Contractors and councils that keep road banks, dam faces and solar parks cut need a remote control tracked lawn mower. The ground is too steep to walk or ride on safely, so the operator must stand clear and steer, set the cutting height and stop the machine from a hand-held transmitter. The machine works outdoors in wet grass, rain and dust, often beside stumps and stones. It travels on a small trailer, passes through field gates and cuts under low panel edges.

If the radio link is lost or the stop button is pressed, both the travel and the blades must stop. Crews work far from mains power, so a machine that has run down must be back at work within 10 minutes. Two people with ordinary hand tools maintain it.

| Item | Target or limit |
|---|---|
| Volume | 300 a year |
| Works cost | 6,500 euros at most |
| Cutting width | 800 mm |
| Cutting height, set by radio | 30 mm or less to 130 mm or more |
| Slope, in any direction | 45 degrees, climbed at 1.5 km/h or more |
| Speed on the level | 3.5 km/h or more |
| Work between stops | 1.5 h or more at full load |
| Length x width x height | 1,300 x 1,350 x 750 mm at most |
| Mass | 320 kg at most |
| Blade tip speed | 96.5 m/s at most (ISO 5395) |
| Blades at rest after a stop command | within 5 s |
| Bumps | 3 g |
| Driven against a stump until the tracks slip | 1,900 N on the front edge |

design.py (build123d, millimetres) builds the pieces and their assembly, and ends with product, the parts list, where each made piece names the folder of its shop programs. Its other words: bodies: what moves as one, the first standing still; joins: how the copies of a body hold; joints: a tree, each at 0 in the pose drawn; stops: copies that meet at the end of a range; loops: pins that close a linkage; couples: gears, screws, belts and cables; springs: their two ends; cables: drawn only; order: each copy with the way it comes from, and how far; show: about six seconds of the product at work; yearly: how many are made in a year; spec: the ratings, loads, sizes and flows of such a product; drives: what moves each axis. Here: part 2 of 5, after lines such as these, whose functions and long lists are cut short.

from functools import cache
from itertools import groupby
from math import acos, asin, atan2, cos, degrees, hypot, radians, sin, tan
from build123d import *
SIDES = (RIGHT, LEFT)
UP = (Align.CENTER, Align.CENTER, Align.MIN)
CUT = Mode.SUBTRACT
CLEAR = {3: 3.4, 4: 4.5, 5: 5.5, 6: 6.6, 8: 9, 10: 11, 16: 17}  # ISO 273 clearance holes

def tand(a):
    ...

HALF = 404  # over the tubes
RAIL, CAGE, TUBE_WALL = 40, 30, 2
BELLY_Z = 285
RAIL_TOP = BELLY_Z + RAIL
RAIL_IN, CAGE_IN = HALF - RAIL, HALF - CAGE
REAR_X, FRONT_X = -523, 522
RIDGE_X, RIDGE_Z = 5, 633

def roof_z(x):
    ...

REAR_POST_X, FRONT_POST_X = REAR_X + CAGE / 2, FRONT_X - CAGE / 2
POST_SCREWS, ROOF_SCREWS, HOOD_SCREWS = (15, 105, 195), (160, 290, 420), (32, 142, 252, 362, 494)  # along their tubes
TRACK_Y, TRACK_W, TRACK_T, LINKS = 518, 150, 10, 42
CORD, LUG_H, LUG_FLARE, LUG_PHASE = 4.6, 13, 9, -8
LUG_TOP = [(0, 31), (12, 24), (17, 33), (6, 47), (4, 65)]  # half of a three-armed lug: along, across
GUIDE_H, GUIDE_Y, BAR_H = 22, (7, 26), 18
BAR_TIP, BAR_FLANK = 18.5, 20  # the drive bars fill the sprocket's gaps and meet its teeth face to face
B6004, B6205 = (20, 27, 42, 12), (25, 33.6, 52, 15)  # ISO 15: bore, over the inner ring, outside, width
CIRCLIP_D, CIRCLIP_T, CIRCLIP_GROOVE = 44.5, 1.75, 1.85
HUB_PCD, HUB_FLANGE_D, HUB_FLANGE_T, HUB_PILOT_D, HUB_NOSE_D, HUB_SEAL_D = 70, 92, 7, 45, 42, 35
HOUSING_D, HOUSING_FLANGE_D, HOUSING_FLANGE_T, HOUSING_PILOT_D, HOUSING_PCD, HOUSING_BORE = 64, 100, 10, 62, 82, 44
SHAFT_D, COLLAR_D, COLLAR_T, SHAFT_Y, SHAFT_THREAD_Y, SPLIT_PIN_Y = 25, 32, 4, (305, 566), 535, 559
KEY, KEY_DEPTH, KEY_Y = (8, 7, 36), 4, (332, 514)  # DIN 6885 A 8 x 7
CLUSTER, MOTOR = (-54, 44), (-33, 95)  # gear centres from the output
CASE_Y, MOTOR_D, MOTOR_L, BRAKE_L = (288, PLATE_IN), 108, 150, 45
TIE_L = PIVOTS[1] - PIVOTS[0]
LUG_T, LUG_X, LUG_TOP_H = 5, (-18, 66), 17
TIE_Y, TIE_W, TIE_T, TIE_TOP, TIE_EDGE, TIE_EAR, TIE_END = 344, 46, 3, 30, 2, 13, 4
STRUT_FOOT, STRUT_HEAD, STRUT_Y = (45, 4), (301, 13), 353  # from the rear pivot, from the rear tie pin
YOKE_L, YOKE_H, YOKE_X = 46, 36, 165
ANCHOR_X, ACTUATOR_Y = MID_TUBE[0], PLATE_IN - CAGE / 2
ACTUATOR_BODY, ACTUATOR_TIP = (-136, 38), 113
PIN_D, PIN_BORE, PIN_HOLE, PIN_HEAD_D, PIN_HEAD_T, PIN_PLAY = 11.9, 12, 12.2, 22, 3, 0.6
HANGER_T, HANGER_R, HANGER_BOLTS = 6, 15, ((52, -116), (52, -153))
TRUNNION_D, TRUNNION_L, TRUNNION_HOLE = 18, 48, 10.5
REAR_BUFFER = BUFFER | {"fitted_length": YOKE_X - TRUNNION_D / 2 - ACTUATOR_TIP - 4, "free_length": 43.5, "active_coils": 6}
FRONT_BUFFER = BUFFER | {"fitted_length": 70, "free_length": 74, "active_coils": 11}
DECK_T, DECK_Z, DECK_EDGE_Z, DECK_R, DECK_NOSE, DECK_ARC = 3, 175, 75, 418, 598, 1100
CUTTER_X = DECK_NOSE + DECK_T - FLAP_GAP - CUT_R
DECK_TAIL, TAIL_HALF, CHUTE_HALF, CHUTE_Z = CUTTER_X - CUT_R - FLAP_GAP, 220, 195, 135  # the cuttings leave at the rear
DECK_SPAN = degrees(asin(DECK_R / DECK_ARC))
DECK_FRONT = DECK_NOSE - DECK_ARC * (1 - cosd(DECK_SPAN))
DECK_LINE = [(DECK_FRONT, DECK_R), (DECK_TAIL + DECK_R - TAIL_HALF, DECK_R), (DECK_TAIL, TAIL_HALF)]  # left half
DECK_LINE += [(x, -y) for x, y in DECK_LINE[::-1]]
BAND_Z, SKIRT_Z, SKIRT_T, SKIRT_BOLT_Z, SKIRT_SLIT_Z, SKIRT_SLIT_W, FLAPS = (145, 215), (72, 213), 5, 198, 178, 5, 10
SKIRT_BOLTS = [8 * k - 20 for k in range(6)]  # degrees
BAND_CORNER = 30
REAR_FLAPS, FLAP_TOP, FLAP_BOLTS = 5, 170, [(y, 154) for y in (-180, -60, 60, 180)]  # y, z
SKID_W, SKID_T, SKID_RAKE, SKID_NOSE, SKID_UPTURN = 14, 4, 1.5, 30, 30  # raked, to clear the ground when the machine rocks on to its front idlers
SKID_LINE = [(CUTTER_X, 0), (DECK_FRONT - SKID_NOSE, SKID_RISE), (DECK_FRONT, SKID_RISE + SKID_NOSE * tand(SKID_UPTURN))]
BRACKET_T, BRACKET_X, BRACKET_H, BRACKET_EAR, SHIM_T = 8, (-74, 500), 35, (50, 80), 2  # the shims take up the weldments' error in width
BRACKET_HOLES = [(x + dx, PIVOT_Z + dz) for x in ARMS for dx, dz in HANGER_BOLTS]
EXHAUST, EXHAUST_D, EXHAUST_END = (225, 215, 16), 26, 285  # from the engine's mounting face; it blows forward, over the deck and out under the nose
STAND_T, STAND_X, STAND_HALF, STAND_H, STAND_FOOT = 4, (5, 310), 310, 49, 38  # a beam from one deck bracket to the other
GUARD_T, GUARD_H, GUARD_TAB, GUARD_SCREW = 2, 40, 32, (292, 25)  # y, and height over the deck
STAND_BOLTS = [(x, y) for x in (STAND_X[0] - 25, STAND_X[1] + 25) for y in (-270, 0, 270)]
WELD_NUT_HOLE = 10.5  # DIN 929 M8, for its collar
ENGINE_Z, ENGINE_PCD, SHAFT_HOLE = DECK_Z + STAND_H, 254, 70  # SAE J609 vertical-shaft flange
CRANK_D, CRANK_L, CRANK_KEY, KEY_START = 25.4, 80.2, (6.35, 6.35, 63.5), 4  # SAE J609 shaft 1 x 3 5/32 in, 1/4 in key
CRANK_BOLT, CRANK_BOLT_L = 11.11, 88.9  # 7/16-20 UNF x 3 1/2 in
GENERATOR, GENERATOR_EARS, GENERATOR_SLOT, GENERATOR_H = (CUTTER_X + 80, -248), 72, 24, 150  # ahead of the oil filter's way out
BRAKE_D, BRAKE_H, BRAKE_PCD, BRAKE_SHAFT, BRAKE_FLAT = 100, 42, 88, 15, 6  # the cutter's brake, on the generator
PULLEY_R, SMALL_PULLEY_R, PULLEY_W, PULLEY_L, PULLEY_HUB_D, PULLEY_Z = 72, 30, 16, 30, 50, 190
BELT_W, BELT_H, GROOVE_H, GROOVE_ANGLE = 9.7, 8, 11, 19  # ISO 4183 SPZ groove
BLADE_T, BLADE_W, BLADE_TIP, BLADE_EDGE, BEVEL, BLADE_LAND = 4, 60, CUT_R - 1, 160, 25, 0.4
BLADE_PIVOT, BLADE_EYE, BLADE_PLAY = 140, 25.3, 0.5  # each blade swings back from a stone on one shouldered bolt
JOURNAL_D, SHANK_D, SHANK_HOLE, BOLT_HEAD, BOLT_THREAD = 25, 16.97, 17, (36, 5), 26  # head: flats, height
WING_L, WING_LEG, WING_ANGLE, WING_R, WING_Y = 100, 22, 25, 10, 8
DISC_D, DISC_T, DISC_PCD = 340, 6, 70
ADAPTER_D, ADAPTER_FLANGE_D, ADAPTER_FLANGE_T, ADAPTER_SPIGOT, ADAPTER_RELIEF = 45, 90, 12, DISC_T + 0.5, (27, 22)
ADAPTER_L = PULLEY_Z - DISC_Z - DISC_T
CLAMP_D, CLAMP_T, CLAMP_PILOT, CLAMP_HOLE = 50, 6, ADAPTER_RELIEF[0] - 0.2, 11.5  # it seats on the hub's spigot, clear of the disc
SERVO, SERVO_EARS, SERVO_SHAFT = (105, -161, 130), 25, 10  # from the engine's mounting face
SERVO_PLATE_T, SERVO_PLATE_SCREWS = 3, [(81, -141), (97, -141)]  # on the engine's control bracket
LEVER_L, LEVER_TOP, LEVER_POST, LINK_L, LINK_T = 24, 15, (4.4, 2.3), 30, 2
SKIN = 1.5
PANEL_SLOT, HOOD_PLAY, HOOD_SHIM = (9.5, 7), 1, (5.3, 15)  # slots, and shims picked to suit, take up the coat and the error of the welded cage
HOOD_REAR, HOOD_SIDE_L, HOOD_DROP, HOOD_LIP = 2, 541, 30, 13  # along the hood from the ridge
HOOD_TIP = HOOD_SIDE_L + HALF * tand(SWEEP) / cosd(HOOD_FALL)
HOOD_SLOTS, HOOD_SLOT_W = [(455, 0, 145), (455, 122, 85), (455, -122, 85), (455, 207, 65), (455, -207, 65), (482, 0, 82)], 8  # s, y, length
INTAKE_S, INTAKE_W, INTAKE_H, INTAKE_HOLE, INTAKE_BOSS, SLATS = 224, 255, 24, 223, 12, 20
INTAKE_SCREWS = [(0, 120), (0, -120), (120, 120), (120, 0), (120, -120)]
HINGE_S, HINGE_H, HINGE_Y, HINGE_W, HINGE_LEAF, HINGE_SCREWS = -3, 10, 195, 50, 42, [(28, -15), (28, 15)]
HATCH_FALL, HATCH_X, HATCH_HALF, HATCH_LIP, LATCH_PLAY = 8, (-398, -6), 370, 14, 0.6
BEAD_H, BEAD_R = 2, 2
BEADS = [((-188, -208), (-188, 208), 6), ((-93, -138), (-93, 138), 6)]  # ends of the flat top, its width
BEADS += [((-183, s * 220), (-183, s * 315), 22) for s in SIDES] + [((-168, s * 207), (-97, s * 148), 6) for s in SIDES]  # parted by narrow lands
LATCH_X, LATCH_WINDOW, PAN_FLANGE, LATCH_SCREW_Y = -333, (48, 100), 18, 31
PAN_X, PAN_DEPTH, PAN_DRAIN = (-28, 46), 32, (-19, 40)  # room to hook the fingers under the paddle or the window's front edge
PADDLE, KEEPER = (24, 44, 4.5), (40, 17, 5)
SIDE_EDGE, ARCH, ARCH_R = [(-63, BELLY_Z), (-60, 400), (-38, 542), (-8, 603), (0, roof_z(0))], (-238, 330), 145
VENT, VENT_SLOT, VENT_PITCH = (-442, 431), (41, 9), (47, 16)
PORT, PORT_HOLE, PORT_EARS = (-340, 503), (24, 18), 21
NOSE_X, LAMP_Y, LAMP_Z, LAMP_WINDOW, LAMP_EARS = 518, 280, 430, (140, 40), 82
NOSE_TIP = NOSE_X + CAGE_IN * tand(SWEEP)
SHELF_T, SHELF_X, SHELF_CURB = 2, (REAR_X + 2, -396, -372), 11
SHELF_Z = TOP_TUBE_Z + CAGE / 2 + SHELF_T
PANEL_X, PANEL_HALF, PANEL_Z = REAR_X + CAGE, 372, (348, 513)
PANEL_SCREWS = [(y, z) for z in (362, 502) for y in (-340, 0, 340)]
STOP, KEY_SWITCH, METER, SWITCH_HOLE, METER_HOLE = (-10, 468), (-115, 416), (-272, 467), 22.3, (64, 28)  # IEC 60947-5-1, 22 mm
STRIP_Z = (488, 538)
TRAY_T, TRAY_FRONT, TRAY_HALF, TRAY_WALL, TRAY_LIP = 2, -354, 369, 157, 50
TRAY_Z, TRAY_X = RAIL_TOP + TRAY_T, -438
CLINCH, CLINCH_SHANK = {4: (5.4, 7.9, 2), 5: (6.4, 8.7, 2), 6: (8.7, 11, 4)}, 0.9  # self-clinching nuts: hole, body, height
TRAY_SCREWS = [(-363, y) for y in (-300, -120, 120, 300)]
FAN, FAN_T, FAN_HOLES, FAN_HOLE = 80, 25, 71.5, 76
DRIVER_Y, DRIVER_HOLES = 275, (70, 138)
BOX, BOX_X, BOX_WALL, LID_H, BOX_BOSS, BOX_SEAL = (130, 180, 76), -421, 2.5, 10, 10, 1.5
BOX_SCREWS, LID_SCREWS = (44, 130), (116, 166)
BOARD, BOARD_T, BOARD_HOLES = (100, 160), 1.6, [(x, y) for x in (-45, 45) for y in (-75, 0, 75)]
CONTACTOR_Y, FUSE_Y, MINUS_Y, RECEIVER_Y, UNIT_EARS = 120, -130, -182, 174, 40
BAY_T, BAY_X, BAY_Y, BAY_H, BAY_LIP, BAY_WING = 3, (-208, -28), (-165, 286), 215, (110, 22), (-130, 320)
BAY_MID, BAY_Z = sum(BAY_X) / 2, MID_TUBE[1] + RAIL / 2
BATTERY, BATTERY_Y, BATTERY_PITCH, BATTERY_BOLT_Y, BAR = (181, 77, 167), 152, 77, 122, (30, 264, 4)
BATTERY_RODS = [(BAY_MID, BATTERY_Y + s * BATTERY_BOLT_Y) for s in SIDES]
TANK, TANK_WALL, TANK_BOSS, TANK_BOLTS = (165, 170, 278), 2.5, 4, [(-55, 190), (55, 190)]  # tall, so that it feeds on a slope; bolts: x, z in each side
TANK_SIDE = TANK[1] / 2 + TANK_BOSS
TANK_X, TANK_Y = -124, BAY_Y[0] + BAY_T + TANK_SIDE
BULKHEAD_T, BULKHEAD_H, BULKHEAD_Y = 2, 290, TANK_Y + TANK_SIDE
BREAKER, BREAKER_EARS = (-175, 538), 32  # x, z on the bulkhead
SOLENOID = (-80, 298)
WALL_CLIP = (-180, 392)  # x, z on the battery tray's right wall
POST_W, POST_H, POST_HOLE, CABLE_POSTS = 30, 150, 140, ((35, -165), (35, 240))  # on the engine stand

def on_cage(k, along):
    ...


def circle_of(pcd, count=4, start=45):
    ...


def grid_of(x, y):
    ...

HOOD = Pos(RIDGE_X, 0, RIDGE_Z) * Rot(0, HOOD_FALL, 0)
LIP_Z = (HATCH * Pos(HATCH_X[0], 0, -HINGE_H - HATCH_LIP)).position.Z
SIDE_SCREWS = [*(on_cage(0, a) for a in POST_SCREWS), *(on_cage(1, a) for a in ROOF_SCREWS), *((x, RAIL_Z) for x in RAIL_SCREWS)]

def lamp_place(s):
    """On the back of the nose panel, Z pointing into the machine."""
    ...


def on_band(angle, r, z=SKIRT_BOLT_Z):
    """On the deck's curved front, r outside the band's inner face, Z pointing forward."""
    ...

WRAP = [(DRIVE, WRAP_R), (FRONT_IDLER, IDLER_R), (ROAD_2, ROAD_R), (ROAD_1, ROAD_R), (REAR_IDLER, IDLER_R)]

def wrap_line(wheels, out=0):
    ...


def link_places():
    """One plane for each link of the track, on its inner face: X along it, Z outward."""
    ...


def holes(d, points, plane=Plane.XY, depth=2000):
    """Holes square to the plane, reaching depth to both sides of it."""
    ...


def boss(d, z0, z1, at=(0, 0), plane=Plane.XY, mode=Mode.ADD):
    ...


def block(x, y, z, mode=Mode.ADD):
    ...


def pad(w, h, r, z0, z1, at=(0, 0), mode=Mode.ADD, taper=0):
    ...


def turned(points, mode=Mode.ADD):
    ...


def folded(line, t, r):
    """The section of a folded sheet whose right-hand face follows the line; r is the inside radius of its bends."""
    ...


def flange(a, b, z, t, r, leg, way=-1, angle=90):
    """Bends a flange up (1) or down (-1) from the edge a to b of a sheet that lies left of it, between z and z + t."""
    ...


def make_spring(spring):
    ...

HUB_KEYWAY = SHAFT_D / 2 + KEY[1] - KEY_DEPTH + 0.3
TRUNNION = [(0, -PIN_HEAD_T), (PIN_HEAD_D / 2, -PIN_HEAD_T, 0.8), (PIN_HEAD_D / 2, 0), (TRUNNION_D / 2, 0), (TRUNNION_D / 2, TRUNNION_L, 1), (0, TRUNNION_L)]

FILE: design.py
def make_tie_bar():
    """A channel, open below, with an ear at each end of each leg; drawn about its rear pin."""
    half = TIE_W / 2
    with BuildPart() as part:
        with BuildSketch(Plane.YZ.offset(-TIE_EAR)):
            add(folded([(half, -TIE_EAR), (half, TIE_TOP), (-half, TIE_TOP), (-half, -TIE_EAR)], TIE_T, TIE_T))
        extrude(amount=TIE_L + 2 * TIE_EAR)
        with BuildSketch(Plane.XZ):
            with Locations((TIE_L / 2, TIE_EDGE)):
                Rectangle(TIE_L + 2 * TIE_END, TIE_TOP, align=(Align.CENTER, Align.MIN))
            with Locations((0, 0), (TIE_L, 0)):
                Circle(TIE_EAR - 0.5)
        extrude(amount=TIE_W, both=True, mode=Mode.INTERSECT)
        holes(PIN_HOLE, [(0, 0), (TIE_L, 0)], Plane.XZ)
        holes(8.4, [STRUT_HEAD, (TIE_L - STRUT_HEAD[0], STRUT_HEAD[1])], Plane.XZ)
    return part.part


def make_rod_yoke():
    half, top = TIE_W / 2, YOKE_H + 16
    with BuildPart() as part:
        with BuildSketch(Plane.YZ.offset(-YOKE_L / 2)):
            add(folded([(-half, top + 1), (-half, 0), (half, 0), (half, top + 1)], TIE_T, TIE_T))
        extrude(amount=YOKE_L)
        with BuildSketch(Plane.XZ) as side:
            Rectangle(YOKE_L, top, align=(Align.CENTER, Align.MIN))
            fillet(side.vertices().group_by(Axis.Y)[-1], 20)
        extrude(amount=TIE_W, both=True, mode=Mode.INTERSECT)
        holes(TRUNNION_D + 0.3, [(0, YOKE_H)], Plane.XZ)
    return part.part


def make_trunnion():
    with BuildPart() as part:
        turned(TRUNNION)
        holes(TRUNNION_HOLE, [(0, TIE_Y + TIE_W / 2 + PIN_PLAY - ACTUATOR_Y)], Plane.YZ)
    return part.part


def make_rear_buffer_spring():
    return make_spring(REAR_BUFFER)


def make_front_buffer_spring():
    return make_spring(FRONT_BUFFER)


def make_deck_hanger():
    knee, foot = (HANGER_BOLTS[0][0], HANGER_BOLTS[0][1] + 10), HANGER_BOLTS[1]
    with BuildPart() as part:
        with BuildSketch():
            for a, b in (((0, 0), knee), (knee, foot)):
                SlotCenterPoint((Vector(a) + Vector(b)) / 2, b, 2 * HANGER_R)
        extrude(amount=HANGER_T)
        holes(PIN_HOLE, [(0, 0)])
        holes(CLEAR[10], HANGER_BOLTS)
    return part.part


# ---------------------------------------------------------------- deck and cutter


def vee_groove(r, z):
    foot = BELT_W / 2 - GROOVE_H * tand(GROOVE_ANGLE)
    return [(r, z - BELT_W / 2), (r - GROOVE_H, z - foot), (r - GROOVE_H, z + foot), (r, z + BELT_W / 2)]


PULLEY = [(CRANK_D / 2, 0), (PULLEY_R, 0), (PULLEY_R, PULLEY_W), (PULLEY_HUB_D / 2, PULLEY_W), (PULLEY_HUB_D / 2, PULLEY_L, 1), (CRANK_D / 2, PULLEY_L, 0.5)]
ADAPTER = [(ADAPTER_D / 2, -ADAPTER_SPIGOT, 1), (ADAPTER_D / 2, 0), (ADAPTER_FLANGE_D / 2, 0), (ADAPTER_FLANGE_D / 2, ADAPTER_FLANGE_T, 1), (ADAPTER_D / 2, ADAPTER_FLANGE_T), (ADAPTER_D / 2, ADAPTER_L, 1)]
ADAPTER += [(CRANK_D / 2, ADAPTER_L, 0.5), (CRANK_D / 2, ADAPTER_RELIEF[1]), (ADAPTER_RELIEF[0] / 2, ADAPTER_RELIEF[1]), (ADAPTER_RELIEF[0] / 2, -ADAPTER_SPIGOT)]
CRANK_KEYWAY = CRANK_D / 2 + CRANK_KEY[1] / 2
CLAMP = [(CLAMP_HOLE / 2, 0), (CLAMP_D / 2, 0, 0.5), (CLAMP_D / 2, CLAMP_T), (CLAMP_PILOT / 2, CLAMP_T), (CLAMP_PILOT / 2, 2 * CLAMP_T, 1), (CLAMP_HOLE / 2, 2 * CLAMP_T)]
DISC_BORE = ADAPTER_D + 0.04
JOURNAL_L, SHANK_END = BLADE_T + BLADE_PLAY, BLADE_T + DISC_T
BLADE_BOLT = [(0, 0), (JOURNAL_D / 2, 0), (JOURNAL_D / 2, JOURNAL_L), (SHANK_D / 2, JOURNAL_L), (SHANK_D / 2, SHANK_END - 0.5), (8, SHANK_END), (8, SHANK_END + BOLT_THREAD, 1.5), (0, SHANK_END + BOLT_THREAD)]


def make_deck_top():
    with BuildPart() as part:
        with BuildSketch():
            with BuildLine():
                Polyline(DECK_LINE)
                ThreePointArc(DECK_LINE[-1], (DECK_NOSE, 0), DECK_LINE[0])
            make_face()
        extrude(amount=DECK_T)
        holes(ADAPTER_D + 10, [(CUTTER_X, 0)])
        holes(CLEAR[8], STAND_BOLTS)
    return part.part


def make_deck_wall():
    with BuildPart() as part:
        with BuildSketch():
            add(folded(DECK_LINE, DECK_T, DECK_T))
        extrude(amount=DECK_Z - DECK_T - DECK_EDGE_Z, dir=(0, 0, 1))
        with BuildSketch(Plane.XZ):
            Polygon(*SKID_LINE[::-1], (DECK_FRONT, 0), align=None)
        extrude(amount=DECK_R, both=True, mode=CUT)
        block((DECK_TAIL, DECK_TAIL + DECK_T), (-CHUTE_HALF, CHUTE_HALF), (0, CHUTE_Z - DECK_EDGE_Z), CUT)
        holes(CLEAR[6], [(y, z - DECK_EDGE_Z) for y, z in FLAP_BOLTS], Plane.YZ.offset(DECK_TAIL), 2 * DECK_T)
    return part.part


def make_skid():
    with BuildPart() as part:
        with BuildSketch(Plane.XZ):
            add(folded(SKID_LINE, SKID_T, SKID_T))
        extrude(amount=SKID_W / 2, both=True)
    return part.part


def make_rear_flap():
    """Hangs over the discharge opening."""
    half = CHUTE_HALF + 10
    with BuildPart() as part:
        block((-half, half), (SKIRT_Z[0], FLAP_TOP), (0, SKIRT_T))
        with Locations((0, SKIRT_Z[0])), GridLocations(2 * half / REAR_FLAPS, 0, REAR_FLAPS - 1, 1):
            Box(SKIRT_SLIT_W, 2 * (CHUTE_Z - SKIRT_Z[0]), SKIRT_T, align=UP, mode=CUT)
        holes(CLEAR[6], FLAP_BOLTS)
    return part.part


def make_deck_bracket():
    """A rib along the deck, with an ear for each hanger."""
    with BuildPart() as part:
        with BuildSketch() as sketch:
            with Locations((sum(BRACKET_X) / 2, DECK_Z)):
                Rectangle(BRACKET_X[1] - BRACKET_X[0], BRACKET_H, align=(Align.CENTER, Align.MIN))
            with Locations(*((x, DECK_Z) for x, _ in BRACKET_HOLES[::2])):
                Rectangle(*BRACKET_EAR, align=(Align.CENTER, Align.MIN))
            fillet([v for v in sketch.vertices() if v.Y > DECK_Z + 1], 10)
        extrude(amount=BRACKET_T)
        holes(CLEAR[10], BRACKET_HOLES)
    return part.part


def make_cable_post():
    with BuildPart() as part:
        with BuildSketch() as sketch:
            Rectangle(POST_W, POST_H, align=(Align.CENTER, Align.MIN))
            fillet(sketch.vertices().group_by(Axis.Y)[-1], 8)
        extrude(amount=LUG_T)
        holes(CLEAR[5], [(0, POST_HOLE)])
    return part.part


def curved_strip(inside, t, z):
    with BuildSketch(Plane.XZ.rotated((0, 0, -DECK_SPAN))) as section:
        with Locations((DECK_ARC + inside, z[0])):
            Rectangle(t, z[1] - z[0], align=Align.MIN)
    revolve(section.sketch, Axis.Z, 2 * DECK_SPAN)
    for s in SIDES:
        split(bisect_by=Plane(Rot(0, 0, s * DECK_SPAN) * Plane((DECK_ARC, 0, z[1] - BAND_CORNER), z_dir=(0, -s, -1)).location))
    with Locations(*(Pos(DECK_ARC - DECK_NOSE, 0) * on_band(a, 0) for a in SKIRT_BOLTS)):
        Cylinder(CLEAR[6] / 2, 40, mode=CUT)


def make_front_band():
    with BuildPart() as part:
        curved_strip(0, DECK_T, BAND_Z)
    return part.part


def make_skirt():
    with BuildPart() as part:
        curved_strip(DECK_T, SKIRT_T, SKIRT_Z)
        with PolarLocations(DECK_ARC, FLAPS - 1, DECK_SPAN * (2 / FLAPS - 1), 2 * DECK_SPAN * (FLAPS - 1) / FLAPS):
            Box(40, SKIRT_SLIT_W, SKIRT_SLIT_Z, align=UP, mode=CUT)
    return part.part


def make_engine_stand():
    x0, x1 = STAND_X
    with BuildPart() as part:
        with BuildSketch(Plane.XZ):
            under = STAND_H - STAND_T
            add(folded([(x0 - STAND_FOOT, 0), (x0 + STAND_T, 0), (x0 + STAND_T, under), (x1 - STAND_T, under), (x1 - STAND_T, 0), (x1 + STAND_FOOT, 0)], STAND_T, STAND_T))
        extrude(amount=STAND_HALF, both=True)
        holes(WELD_NUT_HOLE, STAND_BOLTS)
        holes(CLEAR[8], [(CUTTER_X + x, y) for x, y in circle_of(ENGINE_PCD)])
        holes(CLINCH[6][0], [(s * GUARD_SCREW[0], GUARD_SCREW[1]) for s in SIDES], Plane.YZ)
        holes(SHAFT_HOLE, [(CUTTER_X, 0)])
        with BuildSketch():
            with Locations(GENERATOR):
                SlotCenterToCenter(GENERATOR_SLOT, SHAFT_HOLE, rotation=90)
                with GridLocations(2 * GENERATOR_EARS, 0, 2, 1):
                    SlotCenterToCenter(GENERATOR_SLOT, CLEAR[8], rotation=90)
        extrude(amount=STAND_H, mode=CUT)
    return part.part


def make_belt_guard():
    """Closes one end of the engine stand; it comes off to set or change the belt."""
    half, face, tab = (STAND_X[1] - STAND_X[0]) / 2, STAND_HALF + GUARD_T, STAND_HALF - GUARD_TAB
    with BuildPart() as part:
        with BuildSketch(Plane.XY.offset(STAND_H - GUARD_H)):
            add(folded([(-half, tab), (-half, face), (half, face), (half, tab)], GUARD_T, GUARD_T))
        extrude(amount=GUARD_H, dir=(0, 0, 1))
        holes(CLEAR[6], [GUARD_SCREW], Plane.YZ)
    return part.part


def make_servo_plate():
    (x, y, _), step = SERVO, SERVO[1] + 15
    with BuildPart() as part:
        with BuildSketch():
            Polygon((x - 32, y - 14), (x + 32, y - 14), (x + 32, step), (x, step), (x, step + 14), (x - 32, step + 14), align=None)
        extrude(amount=SERVO_PLATE_T)
        pad(41, 21, 0.5, 0, SERVO_PLATE_T, (x, y), CUT)
        holes(4, [(x + s * SERVO_EARS, y) for s in SIDES])
        holes(CLEAR[4], SERVO_PLATE_SCREWS)
    return part.part


def make_engine_pulley():
    with BuildPart() as part:
        turned(PULLEY)
        turned(vee_groove(PULLEY_R, PULLEY_W / 2), CUT)
        block((0, CRANK_KEYWAY), (-CRANK_KEY[0] / 2, CRANK_KEY[0] / 2), (0, PULLEY_L), CUT)
    return part.part


def make_cutter_hub():
    with BuildPart() as part:
        turned(ADAPTER)
        block((0, CRANK_KEYWAY), (-CRANK_KEY[0] / 2, CRANK_KEY[0] / 2), (-ADAPTER_SPIGOT, ADAPTER_L), CUT)
        holes(8, circle_of(DISC_PCD))
    return part.part


def make_cutter_disc():
    with BuildPart() as part:
        boss(DISC_D, 0, DISC_T)
        holes(DISC_BORE, [(0, 0)])
        holes(CLEAR[8], circle_of(DISC_PCD))
        holes(SHANK_HOLE, [(s * BLADE_PIVOT, 0) for s in SIDES])
    return part.part


def make_clamp_washer():
    with BuildPart() as part:
        turned(CLAMP)
    return part.part


def make_blade_bolt():
    """The blade turns on its journal; its fitted shank takes the shear in the disc, and the nut draws the shoulder tight."""
    with BuildPart() as part:
        turned(BLADE_BOLT)
        hexagon(*BOLT_HEAD, -BOLT_HEAD[1])
    return part.part


def make_throttle_link():
    with BuildPart() as part:
        with BuildSketch():
            SlotCenterToCenter(LINK_L, 10, rotation=90)
        extrude(amount=LINK_T)
        holes(LEVER_POST[0] + 0.2, [(0, s * LINK_L / 2) for s in SIDES])
    return part.part


def make_blade():
    """The edge leads at -Y; the lift wing trails."""
    root, tip, half = BLADE_PIVOT, BLADE_TIP, BLADE_W / 2
    with BuildPart() as part:
        with BuildSketch():
            Polygon((root, -half), (tip, -half), (tip, WING_Y), (tip - WING_L - 15, WING_Y), (tip - WING_L - 55, half), (root, half), align=None)
            with Locations((root, 0)):
                Circle(half)
        extrude(amount=BLADE_T)
        flange((tip, WING_Y), (tip - WING_L, WING_Y), 0, BLADE_T, WING_R, WING_LEG, 1, WING_ANGLE)
        with BuildSketch(Plane.YZ.offset(tip - BLADE_EDGE)):
            Polygon((-half, BLADE_LAND), (-half + BLADE_T / tand(BEVEL), BLADE_T + BLADE_LAND), (-half, BLADE_T + BLADE_LAND), align=None)
        extrude(amount=BLADE_EDGE, mode=CUT)
        holes(BLADE_EYE, [(root, 0)])
    return part.part


# ---------------------------------------------------------------- panels and trays

BEND = 2 * SKIN  # outside radius of the panels' folds
HOOD_HOLES = [(HOOD.inverse() * Pos(x, 0, z)).position for x, z in (on_cage(2, a) for a in HOOD_SCREWS)]


def panel_slots(points, plane=Plane.XY):
    with BuildSketch(plane) as sketch:
        with Locations(*points):
            SlotOverall(*PANEL_SLOT)
    extrude(sketch.sketch, 2 * HALF, both=True, mode=CUT)


def make_hood():
    rear, side, half = HOOD_REAR + BEND, HOOD_SIDE_L - BEND, HALF + HOOD_PLAY + SKIN - BEND
    tip = Vector(HOOD_TIP - BEND, 0)
    with BuildPart() as part:
        with BuildSketch():
            Polygon((rear, -half), (side, -half), tip, (side, half), (rear, half), align=None)
        extrude(amount=SKIN)
        flange((rear, -half), (side - 3, -half), 0, SKIN, SKIN, HOOD_DROP + SKIN)
        flange((side - 3, half), (rear, half), 0, SKIN, SKIN, HOOD_DROP + SKIN)
        flange((rear, HATCH_HALF), (rear, -HATCH_HALF), 0, SKIN, SKIN, HOOD_LIP)
        for a, b in ((Vector(side, -half), tip), (tip, Vector(side, half))):
            relief = (b - a).normalized() * 3
            flange(tuple(a + relief)[:2], tuple(b - relief)[:2], 0, SKIN, SKIN, HOOD_LIP)
        pad(INTAKE_HOLE, INTAKE_HOLE, 5, 0, SKIN, (INTAKE_S, 0), CUT)
        for s, y, length in HOOD_SLOTS:
            pad(HOOD_SLOT_W, length, 1, 0, SKIN, (s, y), CUT)
        holes(CLEAR[4], [(INTAKE_S + x, y) for x, y in INTAKE_SCREWS])
        holes(CLEAR[5], [(HINGE_S + x, s * HINGE_Y + y) for s in SIDES for x, y in HINGE_SCREWS])
        panel_slots([(p.X, p.Z) for p in HOOD_HOLES], Plane.XZ)
    return part.part


def make_hatch():
    """Drawn about the hinge line."""
    (x0, x1), half, under = (HATCH_X[0] + BEND, HATCH_X[1] - BEND), HATCH_HALF - BEND, -HINGE_H - SKIN
    corners = [(x0, -half), (x1, -half), (x1, half), (x0, half)]
    with BuildPart() as part:
        block((x0, x1), (-half, half), (under, -HINGE_H))
        for a, b in zip(corners, corners[1:] + corners[:1]):
            relief = (Vector(b) - Vector(a)).normalized() * SKIN
            flange(tuple(Vector(a) + relief)[:2], tuple(Vector(b) - relief)[:2], under, SKIN, SKIN, HATCH_LIP)
        for a, b, w in BEADS:
            run = Vector(b) - Vector(a)
            for z, mode in ((-HINGE_H, Mode.ADD), (under, CUT)):
                with BuildSketch(Plane((Vector(a) + run / 2) + Vector(0, 0, z), x_dir=run, z_dir=(0, 0, 1))):
                    RectangleRounded(run.length + 2 * BEAD_H, w + 2 * BEAD_H, BEAD_R + BEAD_H)
                extrude(amount=BEAD_H, taper=45, mode=mode)
        block((LATCH_X - LATCH_WINDOW[0] / 2, LATCH_X + LATCH_WINDOW[0] / 2), (-LATCH_WINDOW[1] / 2, LATCH_WINDOW[1] / 2), (under, 0), CUT)
        holes(CLEAR[5], [(-x, s * HINGE_Y + y) for s in SIDES for x, y in HINGE_SCREWS])
    return part.part


def make_latch_pan():
    """Closed all round; it drains ahead of the electrics tray."""
    wall, top = LATCH_WINDOW[1] / 2 + SKIN, PAN_DEPTH - SKIN
    with BuildPart() as part:
        with BuildSketch(Plane.YZ.offset(PAN_X[0])):
            add(folded([(-wall - PAN_FLANGE, top), (-wall, top), (-wall, 0), (wall, 0), (wall, top), (wall + PAN_FLANGE, top)], SKIN, SKIN))
        extrude(amount=PAN_X[1] - PAN_X[0], dir=(1, 0, 0))
        for x, s in zip(PAN_X, SIDES):
            flange((x, -s * (wall - 3 * SKIN)), (x, s * (wall - 3 * SKIN)), 0, SKIN, SKIN, PAN_DEPTH - 0.5, 1)
        holes(6, [PAN_DRAIN])
        holes(18.5, [(0, 0)])
        holes(CLEAR[4], [(0, s * LATCH_SCREW_Y) for s in SIDES])
    return part.part


def make_side_panel():
    with BuildPart() as part:
        with BuildSketch():
            Polygon((REAR_X, BELLY_Z), *SIDE_EDGE, (REAR_X, roof_z(REAR_X)), align=None)
            with Locations((ARCH[0], ARCH[1] - ARCH_R)):
                SlotCenterToCenter(2 * ARCH_R, 2 * ARCH_R, rotation=90, mode=CUT)
            with Locations(VENT), GridLocations(*VENT_PITCH, 2, 6):
                SlotOverall(*VENT_SLOT, mode=CUT)
            with Locations(PORT):
                RectangleRounded(*PORT_HOLE, 2, mode=CUT)
        extrude(amount=SKIN)
        panel_slots(SIDE_SCREWS)
        holes(CLEAR[4], [(PORT[0] + s * PORT_EARS, PORT[1]) for s in SIDES])
    return part.part

def make_nose_panel():
    with BuildPart() as part:
        with BuildSketch(Plane.XY.offset(RAIL_TOP)):
            add(folded([(NOSE_X, -CAGE_IN), (NOSE_TIP, 0), (NOSE_X, CAGE_IN)], SKIN, SKIN))
        extrude(amount=RIDGE_Z - RAIL_TOP, dir=(0, 0, 1))
        with BuildSketch(Plane.YZ.offset(FRONT_POST_X)):
            Polygon((-HALF, roof_z(NOSE_X) - 1), (-3, roof_z(NOSE_TIP) - 2), (3, roof_z(NOSE_TIP) - 2), (HALF, roof_z(NOSE_X) - 1), (HALF, RIDGE_Z), (-HALF, RIDGE_Z), align=None)
        extrude(amount=NOSE_TIP - FRONT_POST_X, dir=(1, 0, 0), mode=CUT)
        for s in SIDES:
            with Locations(lamp_place(s)):
                Box(*LAMP_WINDOW, 10, mode=CUT)
            holes(5, [(e * LAMP_EARS, 0) for e in SIDES], Plane(lamp_place(s)), 5)
    return part.part


def make_shelf():
    """Carries the transmitter; its lip is the hatch's seat, and the curb on it keeps the rain out."""
    (x0, x1, x2), z0, z1 = SHELF_X, SHELF_Z - SHELF_T, LIP_Z - SHELF_T
    with BuildPart() as part:
        with BuildSketch(Plane.XZ):
            add(folded([(x0, z0), (x1 + SHELF_T, z0), (x1 + SHELF_T, z1), (x2, z1), (x2, z1 + SHELF_CURB)], SHELF_T, SHELF_T))
        extrude(amount=CAGE_IN, both=True)
        for s in SIDES:  # the curb ends inside the hatch's side lips
            block((x2 - 3 * SHELF_T, x2), sorted((s * (HATCH_HALF - 5), s * CAGE_IN)), (z1, z1 + SHELF_CURB), CUT)
    return part.part


def make_latch_keeper():
    with BuildPart() as part:
        Box(*KEEPER, align=(Align.CENTER, Align.MIN, Align.MAX))
    return part.part


def make_panel_strip():
    with BuildPart() as part:
        pad(2 * TRAY_HALF, STRIP_Z[1] - STRIP_Z[0], 3, 0, TRAY_T, (0, sum(STRIP_Z) / 2))
        holes(CLINCH[5][0], PANEL_SCREWS[3:])
    return part.part


def make_control_panel():
    with BuildPart() as part:
        pad(2 * PANEL_HALF, PANEL_Z[1] - PANEL_Z[0], 3, 0, SKIN, (0, sum(PANEL_Z) / 2))
        pad(*METER_HOLE, 1, 0, SKIN, METER, CUT)
        holes(SWITCH_HOLE, [STOP, KEY_SWITCH])
        holes(6, PANEL_SCREWS)
    return part.part


FAN_SCREWS = [(VENT[0] + x, VENT[1] + z) for x, z in grid_of(FAN_HOLES, FAN_HOLES)]
DRIVER_SCREWS = [(TRAY_X + x, s * DRIVER_Y + y) for s in SIDES for x, y in grid_of(*DRIVER_HOLES)]
UNIT_SCREWS = [(TRAY_X + e * UNIT_EARS, y) for y in (CONTACTOR_Y, FUSE_Y, MINUS_Y, RECEIVER_Y) for e in SIDES]
SOLENOID_SCREWS = [(SOLENOID[0] + e * 32, SOLENOID[1]) for e in SIDES]


def make_electrics_tray():
    rear, half = PANEL_X + 2 * TRAY_T, TRAY_HALF - 2 * TRAY_T
    with BuildPart() as part:
        block((rear, TRAY_FRONT), (-half, half), (RAIL_TOP, TRAY_Z))
        flange((rear + 2, -half), (TRAY_FRONT, -half), RAIL_TOP, TRAY_T, TRAY_T, TRAY_WALL, 1)
        flange((TRAY_FRONT, half), (rear + 2, half), RAIL_TOP, TRAY_T, TRAY_T, TRAY_WALL, 1)
        flange((rear, half - 2), (rear, 2 - half), RAIL_TOP, TRAY_T, TRAY_T, TRAY_LIP, 1)
        holes(FAN_HOLE, [VENT], Plane.XZ)
        holes(CLINCH[4][0], FAN_SCREWS, Plane.XZ)
        holes(CLINCH[4][0], DRIVER_SCREWS + UNIT_SCREWS)
        holes(CLEAR[4], [(BOX_X + x, y) for x, y in grid_of(*BOX_SCREWS)])
        holes(CLEAR[5], TRAY_SCREWS)
        holes(CLINCH[5][0], PANEL_SCREWS[:3], Plane.YZ.offset(PANEL_X), 3)
    return part.part


def make_battery_tray():
    """The tank stands against its wall, the batteries between its lips, and the solenoid on its wing."""
    (x0, x1), right = BAY_X, BAY_Y[0] + 2 * BAY_T
    with BuildPart() as part:
        block(BAY_X, (right, BAY_Y[1]), (0, BAY_T))
        block((BAY_WING[0], x1), (BAY_Y[1], BAY_WING[1]), (0, BAY_T))
        flange((x0, right), (x1, right), 0, BAY_T, BAY_T, BAY_H, 1)
        for x, s in zip(BAY_X, SIDES):
            flange((x, BATTERY_Y - s * BAY_LIP[0]), (x, BATTERY_Y + s * BAY_LIP[0]), 0, BAY_T, BAY_T, BAY_LIP[1], 1)
        holes(WELD_NUT_HOLE, BATTERY_RODS)
        holes(CLINCH[4][0], SOLENOID_SCREWS)
        holes(CLEAR[6], [(TANK_X + x, BAY_T + z) for x, z in TANK_BOLTS], Plane.XZ)
        holes(CLEAR[5], [(WALL_CLIP[0], WALL_CLIP[1] - BAY_Z)], Plane.XZ)
    return part.part


def make_bulkhead():
    """Seam welded to the tray, it keeps spilt petrol from the batteries."""
    with BuildPart() as part:
        with BuildSketch() as sketch:
            with Locations((BAY_MID, 0)):
                Rectangle(BAY_X[1] - BAY_X[0], BULKHEAD_H, align=(Align.CENTER, Align.MIN))
            fillet(sketch.vertices().group_by(Axis.Y)[-1], 10)
        extrude(amount=BULKHEAD_T)
        holes(CLEAR[6], [(TANK_X + x, z) for x, z in TANK_BOLTS])
        holes(5, [(BREAKER[0], BREAKER[1] - BAY_Z - BAY_T + s * BREAKER_EARS) for s in SIDES])
    return part.part


def make_battery_bar():
    with BuildPart() as part:
        pad(BAR[0], BAR[1], 5, 0, BAR[2])
        holes(CLEAR[8], [(0, s * BATTERY_BOLT_Y) for s in SIDES])
    return part.part


def make_control_board():
    with BuildPart() as part:
        pad(*BOARD, 2, 0, BOARD_T)
        holes(3.2, BOARD_HOLES)
    return part.part


# ---------------------------------------------------------------- bought: running gear


def make_track():
    """Rubber track 150 x 60 x 42: three-armed lugs outside, two rows of guide teeth and drive bars inside."""
    with BuildSketch(Plane.XY.offset(TRACK_T + LUG_H)) as top:
        Polygon(*LUG_TOP, *((-u, v) for u, v in LUG_TOP[:0:-1]), align=None)
    with BuildPart() as link:
        extrude(top.sketch, -LUG_H - 6, taper=-degrees(atan2(LUG_FLARE, LUG_H + 6)))
        with BuildSketch(Plane.XZ.offset(-GUIDE_Y[1])):
            Polygon((-8, -GUIDE_H), (8, -GUIDE_H), (15, 3), (-15, 3), align=None)
        extrude(amount=GUIDE_Y[1] - GUIDE_Y[0])
        with BuildSketch(Plane.XZ.offset(-GUIDE_Y[0])):
            base = BAR_TIP / 2 + (BAR_H + 3) * tand(BAR_FLANK)
            Polygon((-BAR_TIP / 2, -BAR_H), (BAR_TIP / 2, -BAR_H), (base, 3), (-base, 3), align=None)
        extrude(amount=GUIDE_Y[0])
        mirror(about=Plane.XZ)
    with BuildPart() as part:
        extrude(Face(wrap_line(WRAP, TRACK_T), [wrap_line(WRAP)]), TRACK_W / 2, both=True)
        extrude(Face(wrap_line(WRAP, TRACK_T + 1), [wrap_line(WRAP, TRACK_T - 1.5)]), 1.5, both=True, mode=CUT)
        with Locations(*link_places()):
            add(link.part)
        split(bisect_by=Plane.XZ, keep=Keep.BOTTOM)  # the lugs flatten on the floor
    return part.part


def make_ring(bore, outside, width):
    with BuildPart() as part:
        boss(outside, 0, width)
        holes(bore, [(0, 0)])
    return part.part


def make_inner_ring(bearing):
    return make_ring(bearing[0], bearing[1], bearing[3])


def make_outer_ring(bearing):
    return make_ring(bearing[1] + 0.6, bearing[2], bearing[3])


def make_wheel_circlip():
    with BuildPart() as part:
        add(make_ring(CIRCLIP_D - 8, CIRCLIP_D, CIRCLIP_T))
        block((0, CIRCLIP_D), (-5, 5), (0, CIRCLIP_T), CUT)
    return part.part


def make_shaft_seal():
    bore, outside = HUB_SEAL_D / 2, B6205[2] / 2
    with BuildPart() as part:
        turned([(bore, 1), (bore + 2, 1), (bore + 2, 5), (outside - 2, 5), (outside - 2, 0), (outside, 0), (outside, 7), (bore + 1, 7), (bore, 3)])
    return part.part


def make_drive_key():
    with BuildPart() as part:
        with BuildSketch(Plane.YZ):
            SlotOverall(KEY[2], KEY[0], rotation=90)
        extrude(amount=KEY[1])
    return part.part


def make_slotted_nut():
    with BuildPart() as part:
        hexagon(24, 13)
        boss(22, 13, 19)
        holes(16, [(0, 0)])
        with Locations((0, 0, 13)), PolarLocations(0, 3, 0, 180):
            Box(30, 4.5, 6, align=UP, mode=CUT)
    return part.part


def make_split_pin():
    with BuildPart() as part:
        with BuildSketch(Plane.XY.offset(-1.5)):  # the legs, spread round the nut's crown
            SlotArc(Edge.make_circle(11.9, start_angle=130, end_angle=230), 1.8)
        extrude(amount=3)
        boss(3.7, -12, 13, plane=Plane.YZ)
        with Locations((15.5, 0, 0)):
            Torus(3, 1.1)
    return part.part


GEAR_Y = ((296, 316), (322, 348))  # first and second stage, as plain wheels of their pitch size
STAGE_1, STAGE_2 = hypot(MOTOR[0] - CLUSTER[0], MOTOR[1] - CLUSTER[1]), hypot(*CLUSTER)
RATIO_1, RATIO_2 = 7.5, 6.4
PINION_1, PINION_2 = STAGE_1 / (RATIO_1 + 1), STAGE_2 / (RATIO_2 + 1)
MOTOR_END = CASE_Y[0] - MOTOR_L


def make_gear_case(s):
    """Seen from outboard on its own side."""
    cluster, motor = ((x, -s * z) for x, z in (CLUSTER, MOTOR))
    wheels = [((0, 0), 65), (cluster, 54), (motor, 55)][::-s]
    with BuildPart() as part:
        extrude(Plane.XY.offset(CASE_Y[0]) * Face(wrap_line(wheels)), CASE_Y[1] - CASE_Y[0], dir=(0, 0, 1))
        extrude(Plane.XY.offset(CASE_Y[0] + 5) * Face(wrap_line(wheels, -4)), CASE_Y[1] - CASE_Y[0] - 20, dir=(0, 0, 1), mode=CUT)
        for d, y in ((58, 372), (48, 384), (36, 392)):
            boss(d, CASE_Y[1], y, motor)
        boss(24, 388, 392, motor, mode=CUT)
        boss(25, CASE_Y[1], 374, cluster)
        boss(17, 370, 374, cluster, mode=CUT)
        boss(36.1, CASE_Y[0] + 2, CASE_Y[1] - 2, mode=CUT)
        boss(33, CASE_Y[1] - 2, CASE_Y[1], mode=CUT)
        boss(12.1, CASE_Y[0] + 2, 356, cluster, mode=CUT)
        boss(12.1, CASE_Y[0], 366, motor, mode=CUT)
        holes(8, circle_of(HOUSING_PCD), Plane.XY.offset(CASE_Y[1]), 14)
    return part.part


def make_output_gear():
    with BuildPart() as part:
        boss(36, CASE_Y[0] + 2.2, CASE_Y[1] - 2.2)
        boss(2 * (STAGE_2 - PINION_2) - 0.4, GEAR_Y[1][0], GEAR_Y[1][1] - 8)
        boss(SHAFT_D, SHAFT_Y[0], CASE_Y[1], mode=CUT)
        block((0, HUB_KEYWAY), (-KEY[0] / 2, KEY[0] / 2), (SHAFT_Y[0], CASE_Y[1]), CUT)
    return part.part


def make_cluster_gear():
    with BuildPart() as part:
        boss(12, CASE_Y[0] + 2.2, 355.8)
        boss(2 * (STAGE_1 - PINION_1) - 0.8, *GEAR_Y[0])
        boss(2 * PINION_2, GEAR_Y[0][1], GEAR_Y[1][1] - 8)
    return part.part


def make_motor_stator():
    with BuildPart() as part:
        boss(MOTOR_D, MOTOR_END, CASE_Y[0])
        with Locations((0, 0, MOTOR_END + 15)), PolarLocations(MOTOR_D / 2, 20):
            Box(10, 7, MOTOR_L - 30, align=UP, mode=CUT)
        boss(57, MOTOR_END + 14, CASE_Y[0] - 14, mode=CUT)
        holes(14.1, [(0, 0)])
    return part.part


def make_motor_rotor():
    with BuildPart() as part:
        boss(14, MOTOR_END - BRAKE_L + 8, CASE_Y[0] - 0.2)
        boss(12, CASE_Y[0] - 0.2, 365.8)
        boss(56, MOTOR_END + 25, CASE_Y[0] - 25)
        boss(2 * PINION_1, *GEAR_Y[0])
        boss(64, MOTOR_END - 14, MOTOR_END - 8)  # brake disc
    return part.part


def make_motor_brake():
    with BuildPart() as part:
        turned([(0, MOTOR_END - BRAKE_L), (45, MOTOR_END - BRAKE_L, 4), (45, MOTOR_END), (0, MOTOR_END)])
        boss(66, MOTOR_END - 14.2, MOTOR_END - 7.8, mode=CUT)
        boss(14.1, MOTOR_END - BRAKE_L + 6, MOTOR_END, mode=CUT)
    return part.part


# ---------------------------------------------------------------- bought: lift

ROD_D, ROD_TAP, PUSH_ROD_L = 18, 20, 170


def make_actuator_body():
    """Drawn about its rear eye, along X."""
    x0, x1 = (x - ANCHOR_X for x in ACTUATOR_BODY)
    with BuildPart() as part:
        with BuildSketch(Plane.YZ.offset(x0)):
            RectangleRounded(40, 38, 7)
            with GridLocations(40, 14, 2, 2):
                Circle(2, mode=CUT)
        extrude(amount=x1 - x0)
        with BuildSketch(Plane.YZ.offset(x0)):
            with Locations((0, 21)):
                RectangleRounded(44, 84, 12)
        extrude(amount=24)
        with BuildSketch(Plane.YZ.offset(x1 - 6)):
            RectangleRounded(42, 40, 7)
        extrude(amount=6)
        boss(40, x0, x1 - 4, (0, 41), Plane.YZ)
        boss(16, x1 - 4, x1 + 1, (0, 41), Plane.YZ)
        boss(22, 0.7 - CAGE / 2, CAGE / 2 - 0.7, plane=Plane.XZ)
        block((0, x0), (-12, 12), (-11, 11))
        holes(PIN_BORE, [(0, 0)], Plane.XZ)
        boss(ROD_D + 0.1, x0 + 3, x1, plane=Plane.YZ, mode=CUT)
    return part.part


def make_actuator_rod():
    """Drawn from its tip, which is tapped M10."""
    with BuildPart() as part:
        boss(ROD_D, -190, 0)
        boss(ROD_D + 3, -22, 0)
        boss(10, -ROD_TAP - 3, 0, mode=CUT)
    return part.part


def ball_socket():
    boss(15, -7, 6.5)
    Sphere(5.05, mode=CUT)
    boss(8, 0, 7, mode=CUT)


def make_gas_spring_body():
    with BuildPart() as part:
        boss(9, 6, 18, plane=Plane.YZ)
        ball_socket()
        boss(18, 16, 165, plane=Plane.YZ)
        boss(8.1, 22, 165, plane=Plane.YZ, mode=CUT)
    return part.part


def make_gas_spring_rod():
    with BuildPart() as part:
        boss(8, -170, -6, plane=Plane.YZ)
        ball_socket()
    return part.part


def make_ball_stud():
    seat = RAIL_IN - STRUT_Y
    with BuildPart() as part:
        Sphere(5)
        boss(6, 0, seat)
        hexagon(11, 3, seat - 3)
        boss(8, seat, seat + 16)
    return part.part


# ---------------------------------------------------------------- bought: engine, generator, tank

GOVERNOR, CONTROL_Z = (SERVO[0] + SERVO_SHAFT, SERVO[1] + LINK_L), SERVO[2] - SERVO_PLATE_T
STARTER, STARTER_STUDS = (-82, 142), (112, 85)  # plus, earth
CARBURETTOR, HOSE_D, SPIGOT_D, SPIGOT_L = (205, -122, 72), 10, 6, 14


def make_engine_block():
    """452 cc vertical-shaft single, drawn from its mounting face, cylinder forward."""
    with BuildPart() as part:
        turned([(0, 0), (140, 0), (140, 22), (126, 26), (126, 58), (130, 58), (130, 66), (120, 66), (116, 160, 12), (0, 160)])
        block((95, 235), (-42, 42), (55, 145))
        for x in range(125, 230, 11):
            block((x, x + 3), (-68, 68), (35, 160))
        with BuildSketch(Plane.YZ.offset(235)):
            with Locations((0, 100)):
                RectangleRounded(120, 110, 20)
        extrude(amount=38, taper=10)
        boss(38, 40, 125, (205, 105), Plane.XZ)  # carburettor
        boss(44, 55, 100, (205, -100))
        boss(SPIGOT_D, 118, SPIGOT_L - CARBURETTOR[1], CARBURETTOR[::2], Plane.XZ)
        boss(22, 20, 215, (-95, -95))  # dipstick tube
        boss(32, 205, 225, (-95, -95))
        boss(66, 100, 165, (-30, 62), Plane.XZ)  # oil filter
        block((72, 125), (-147, -40), (CONTROL_Z - 6, CONTROL_Z))  # control bracket
        holes(4, SERVO_PLATE_SCREWS, Plane.XY.offset(CONTROL_Z), 6)
        boss(14, CONTROL_Z, SERVO[2] + 10, GOVERNOR)
        boss(6.1, SERVO[2] + 4, SERVO[2] + 10, GOVERNOR, mode=CUT)
        boss(190, 30, 140, mode=CUT)
        boss(80, 0, 215, (0, 100), Plane.YZ, CUT)  # cylinder bore
        holes(35.1, [(0, 0)])
        holes(8, circle_of(ENGINE_PCD), depth=20)
    return part.part


def make_engine_shroud():
    with BuildPart() as part:
        for z, r, nose, nose_r in ((160, 150, 175, 85), (204, 148, 175, 83), (240, 140, 100, 76), (256, 112, 50, 66)):
            with BuildSketch(Plane.XY.offset(z)):
                add(Face(wrap_line([((0, 0), r), ((nose, 0), nose_r)])))
        loft(ruled=True)
        pad(130, 110, 22, 127, 205, (210, -135))  # air cleaner
        boss(250, 160, 240, mode=CUT)
        holes(160, [(0, 0)])
        boss(33, 160, 260, (-95, -95), mode=CUT)
    return part.part


def make_crankshaft():
    end = -CRANK_L
    with BuildPart() as part:
        turned([(0, end), (CRANK_D / 2, end, 1), (CRANK_D / 2, -STAND_T), (17.5, -STAND_T), (17.5, 260), (0, 260)])
        for z in (52, 104):
            boss(130, z, z + 22, (-15, 0))
        boss(215, 166, 200)  # flywheel and fan
        with Locations((0, 0, 200)), PolarLocations(85, 16):
            Box(40, 3, 34, align=UP)
        turned([(0, 258), (85, 258), (85, 274, 6), (0, 274)])  # rotating screen
        with Locations((0, 0, 268)), PolarLocations(58, 24):
            Box(40, 4, 6, align=UP, mode=CUT)
        block((CRANK_KEYWAY - CRANK_KEY[1] - 0.3, CRANK_D), (-CRANK_KEY[0] / 2, CRANK_KEY[0] / 2), (end + KEY_START, end + KEY_START + CRANK_KEY[2]), CUT)
        boss(CRANK_BOLT, end, end + 35, mode=CUT)
    return part.part


def make_starter_motor():
    with BuildPart() as part:
        turned([(0, 26), (34, 26, 4), (34, 125), (22, 135), (22, 160), (0, 160)])
        for z in STARTER_STUDS:
            boss(8, -46, -30, (0, z), Plane.XZ)
    return part.part


def make_silencer():
    x, y, z = EXHAUST
    with BuildPart() as part:
        with BuildSketch(Plane.YZ.offset(70)):
            with Locations((y, 90)):
                SlotOverall(125, 85, rotation=90)
        extrude(amount=190)
        fillet(part.edges().group_by(Axis.X)[0] + part.edges().group_by(Axis.X)[-1], 12)
        boss(28, -180, -68, (214.5, 100), Plane.XZ)
        pad(170, 65, 10, 50, 130, (165, y), CUT)
        with BuildLine() as elbow:
            FilletPolyline((x, y, 50), EXHAUST, (EXHAUST_END, y, z), radius=18)
        for d, mode in ((EXHAUST_D, Mode.ADD), (EXHAUST_D - 3, CUT)):
            with BuildSketch(Plane((x, y, 50))):
                Circle(d / 2)
            sweep(path=elbow.line, mode=mode)
    return part.part


def make_spark_arrester():
    """A sleeve on the silencer's outlet; its 0.5 mm screen is drawn as coarse holes."""
    r = EXHAUST_D / 2
    with BuildPart() as part:
        turned([(r, -12), (r + 1, -12), (r + 1, 0), (r + 6, 6), (r + 6, 30), (0, 30), (0, 29), (r + 5, 29), (r + 5, 6.4), (r, 0.4)])
        holes(9, [(0, 0), *circle_of(23, 6)], Plane.XY.offset(30), 2)
    return part.part


def make_servo_case():
    with BuildPart() as part:
        pad(40, 20, 2, -27, 10)
        pad(2 * SERVO_EARS + 8, 18, 2, 0, 3)
        holes(CLEAR[4], [(s * SERVO_EARS, 0) for s in SIDES])
        boss(6.1, 4, 10, (SERVO_SHAFT, 0), mode=CUT)
    return part.part


def make_lever():
    """The servo's horn, and the governor's speed lever."""
    with BuildPart() as part:
        boss(6, 4.2, 12)
        pad(LEVER_L + 10, 10, 4.5, 12, LEVER_TOP, (-LEVER_L / 2, 0))
        boss(LEVER_POST[0], LEVER_TOP, LEVER_TOP + LEVER_POST[1], (-LEVER_L, 0))
        holes(3, [(-LEVER_L, 0)])
    return part.part


GENERATOR_EAR_T, GENERATOR_BOX = 12, (-74, 133)  # terminal box: its face, its height
BRAKE_SCREWS = circle_of(BRAKE_PCD, 3, 0)


def make_generator_case():
    with BuildPart() as part:
        turned([(0, 0), (60, 0), (60, GENERATOR_H, 10), (0, GENERATOR_H)])
        pad(2 * GENERATOR_EARS + 24, 26, 10, 0, GENERATOR_EAR_T)
        for z in (20, 105):
            with Locations((0, 0, z)), PolarLocations(60, 14, 12):
                Box(12, 9, 26, align=UP, mode=CUT)
        block((GENERATOR_BOX[0], -45), (-22, 22), (GENERATOR_BOX[1] - 12, GENERATOR_BOX[1] + 12))
        holes(5, BRAKE_SCREWS, Plane.XY.offset(GENERATOR_H), 12)
        boss(77, 25, 120, mode=CUT)
        boss(17.1, 0, GENERATOR_H, mode=CUT)
        holes(CLEAR[8], [(s * GENERATOR_EARS, 0) for s in SIDES])
    return part.part


def brake_shaft(z):
    """The generator's upper shaft end has a flat."""
    with BuildSketch(Plane.XY.offset(z)) as sketch:
        Circle(BRAKE_SHAFT / 2)
        with Locations((BRAKE_FLAT, 0)):
            Rectangle(BRAKE_SHAFT, BRAKE_SHAFT, align=(Align.MIN, Align.CENTER), mode=CUT)
    return sketch.sketch


def make_brake_magnet():
    with BuildPart() as part:
        boss(BRAKE_D, 0, BRAKE_H)
        boss(78, 0, 8.4, mode=CUT)
        boss(27, 0, 26, mode=CUT)
        holes(CLEAR[5], BRAKE_SCREWS)
    return part.part


def make_brake_disc():
    with BuildPart() as part:
        boss(76, 0.2, 8.2)
        boss(25, 8.2, 20)
        extrude(brake_shaft(0), 20, mode=CUT)
    return part.part


def make_generator_rotor():
    z = PULLEY_Z - ENGINE_Z
    with BuildPart() as part:
        boss(17, z, GENERATOR_H + 0.2)
        extrude(brake_shaft(GENERATOR_H + 0.2), 22)
        boss(76, 30, 115)
        boss(2 * SMALL_PULLEY_R, z, z + PULLEY_W)
        turned(vee_groove(SMALL_PULLEY_R, z + PULLEY_W / 2), CUT)
        hexagon(22, 8, z - 8)
    return part.part


def make_belt():
    wheels = [((CUTTER_X, 0), PULLEY_R), (GENERATOR, SMALL_PULLEY_R)]
    path, foot = wrap_line(wheels), BELT_W / 2 - BELT_H * tand(GROOVE_ANGLE)
    out = (path @ 0 - Vector(CUTTER_X, 0)).normalized()
    with BuildPart() as part:
        with BuildSketch(Plane(path @ 0, x_dir=out, z_dir=path % 0)):
            Polygon((0, -BELT_W / 2), (0, BELT_W / 2), (-BELT_H, foot), (-BELT_H, -foot), align=None)
        sweep(path=path)
    return part.part


def make_crank_key():
    with BuildPart() as part:
        block((0, CRANK_KEY[1]), (-CRANK_KEY[0] / 2, CRANK_KEY[0] / 2), (0, CRANK_KEY[2]))
    return part.part


OUTLET, TAP_OUT, PICK_UP_D = (30, 245), 24, 7  # x, z in the right wall; the filler is in the middle


def make_fuel_tank():
    half = TANK[1] / 2
    with BuildPart() as part:
        Box(*TANK, align=UP)
        fillet(part.edges().filter_by(Axis.Z), 22)
        fillet(part.edges().group_by(Axis.Z)[-1], 8)
        boss(50, TANK[2], TANK[2] + 12)
        boss(14, half, half + TAP_OUT - 10, OUTLET, Plane.XZ)
        pad(TANK[0] - 2 * TANK_WALL, TANK[1] - 2 * TANK_WALL, 20, TANK_WALL, TANK[2] - 4, mode=CUT)
        for at in TANK_BOLTS:  # brass inserts
            for s in SIDES:
                boss(14, *sorted((s * (half - 11), s * TANK_SIDE)), at, Plane.XZ)
                holes(6, [at], Plane.XZ.offset(s * TANK_SIDE), 12)
        boss(44, 10, TANK[2] + 12, mode=CUT)
        boss(PICK_UP_D, 0, TANK[1], OUTLET, Plane.XZ, CUT)
    return part.part


def make_pick_up():
    """Draws from the middle of the floor, which stays covered on 45 degrees down to 0.7 litre."""
    start = (OUTLET[0], 10 - TAP_OUT - TANK[1] / 2, OUTLET[1])
    with BuildPart() as part:
        with BuildLine() as path:
            FilletPolyline(start, (OUTLET[0], -30, OUTLET[1]), (0, 0, TANK_WALL + 4), radius=25)
        with BuildSketch(Plane(start, z_dir=(0, 1, 0))):
            Circle(PICK_UP_D / 2)
            Circle(PICK_UP_D / 2 - 1, mode=CUT)
        sweep(path=path.line)
    return part.part


def make_fuel_tap():
    """A plug cock, with the strainer's bowl under it."""
    with BuildPart() as part:
        pad(20, 20, 3, -9, 9)
        turned([(0, -34), (9, -34, 3), (9, -9), (0, -9)])
        boss(SPIGOT_D, 10, 10 + SPIGOT_L, plane=Plane.YZ)
        boss(10.05, -5, 9, mode=CUT)
        holes(4, [(0, 0)], Plane.YZ)
    return part.part


def make_tap_lever():
    with BuildPart() as part:
        boss(10, -4.9, 12)
        pad(26, 5, 2, 12, 24, (7, 0))
        holes(4, [(0, 0)], Plane.YZ)
    return part.part


def make_fuel_cap():
    with BuildPart() as part:
        turned([(0, 12), (25, 12), (25, 2), (32, 2), (32, 18, 3), (0, 18)])
        with Locations((0, 0, 2)), PolarLocations(35, 8):
            Cylinder(6, 16, align=UP, mode=CUT)
    return part.part


# ---------------------------------------------------------------- bought: electrics and fittings

POLES = (76, 24)  # of a battery
FUSE_WAYS = {"charge": -27, "generator": -9, "control": 9, "drives": 27}
MINUS_STUDS = (-24, -8, 8, 24)
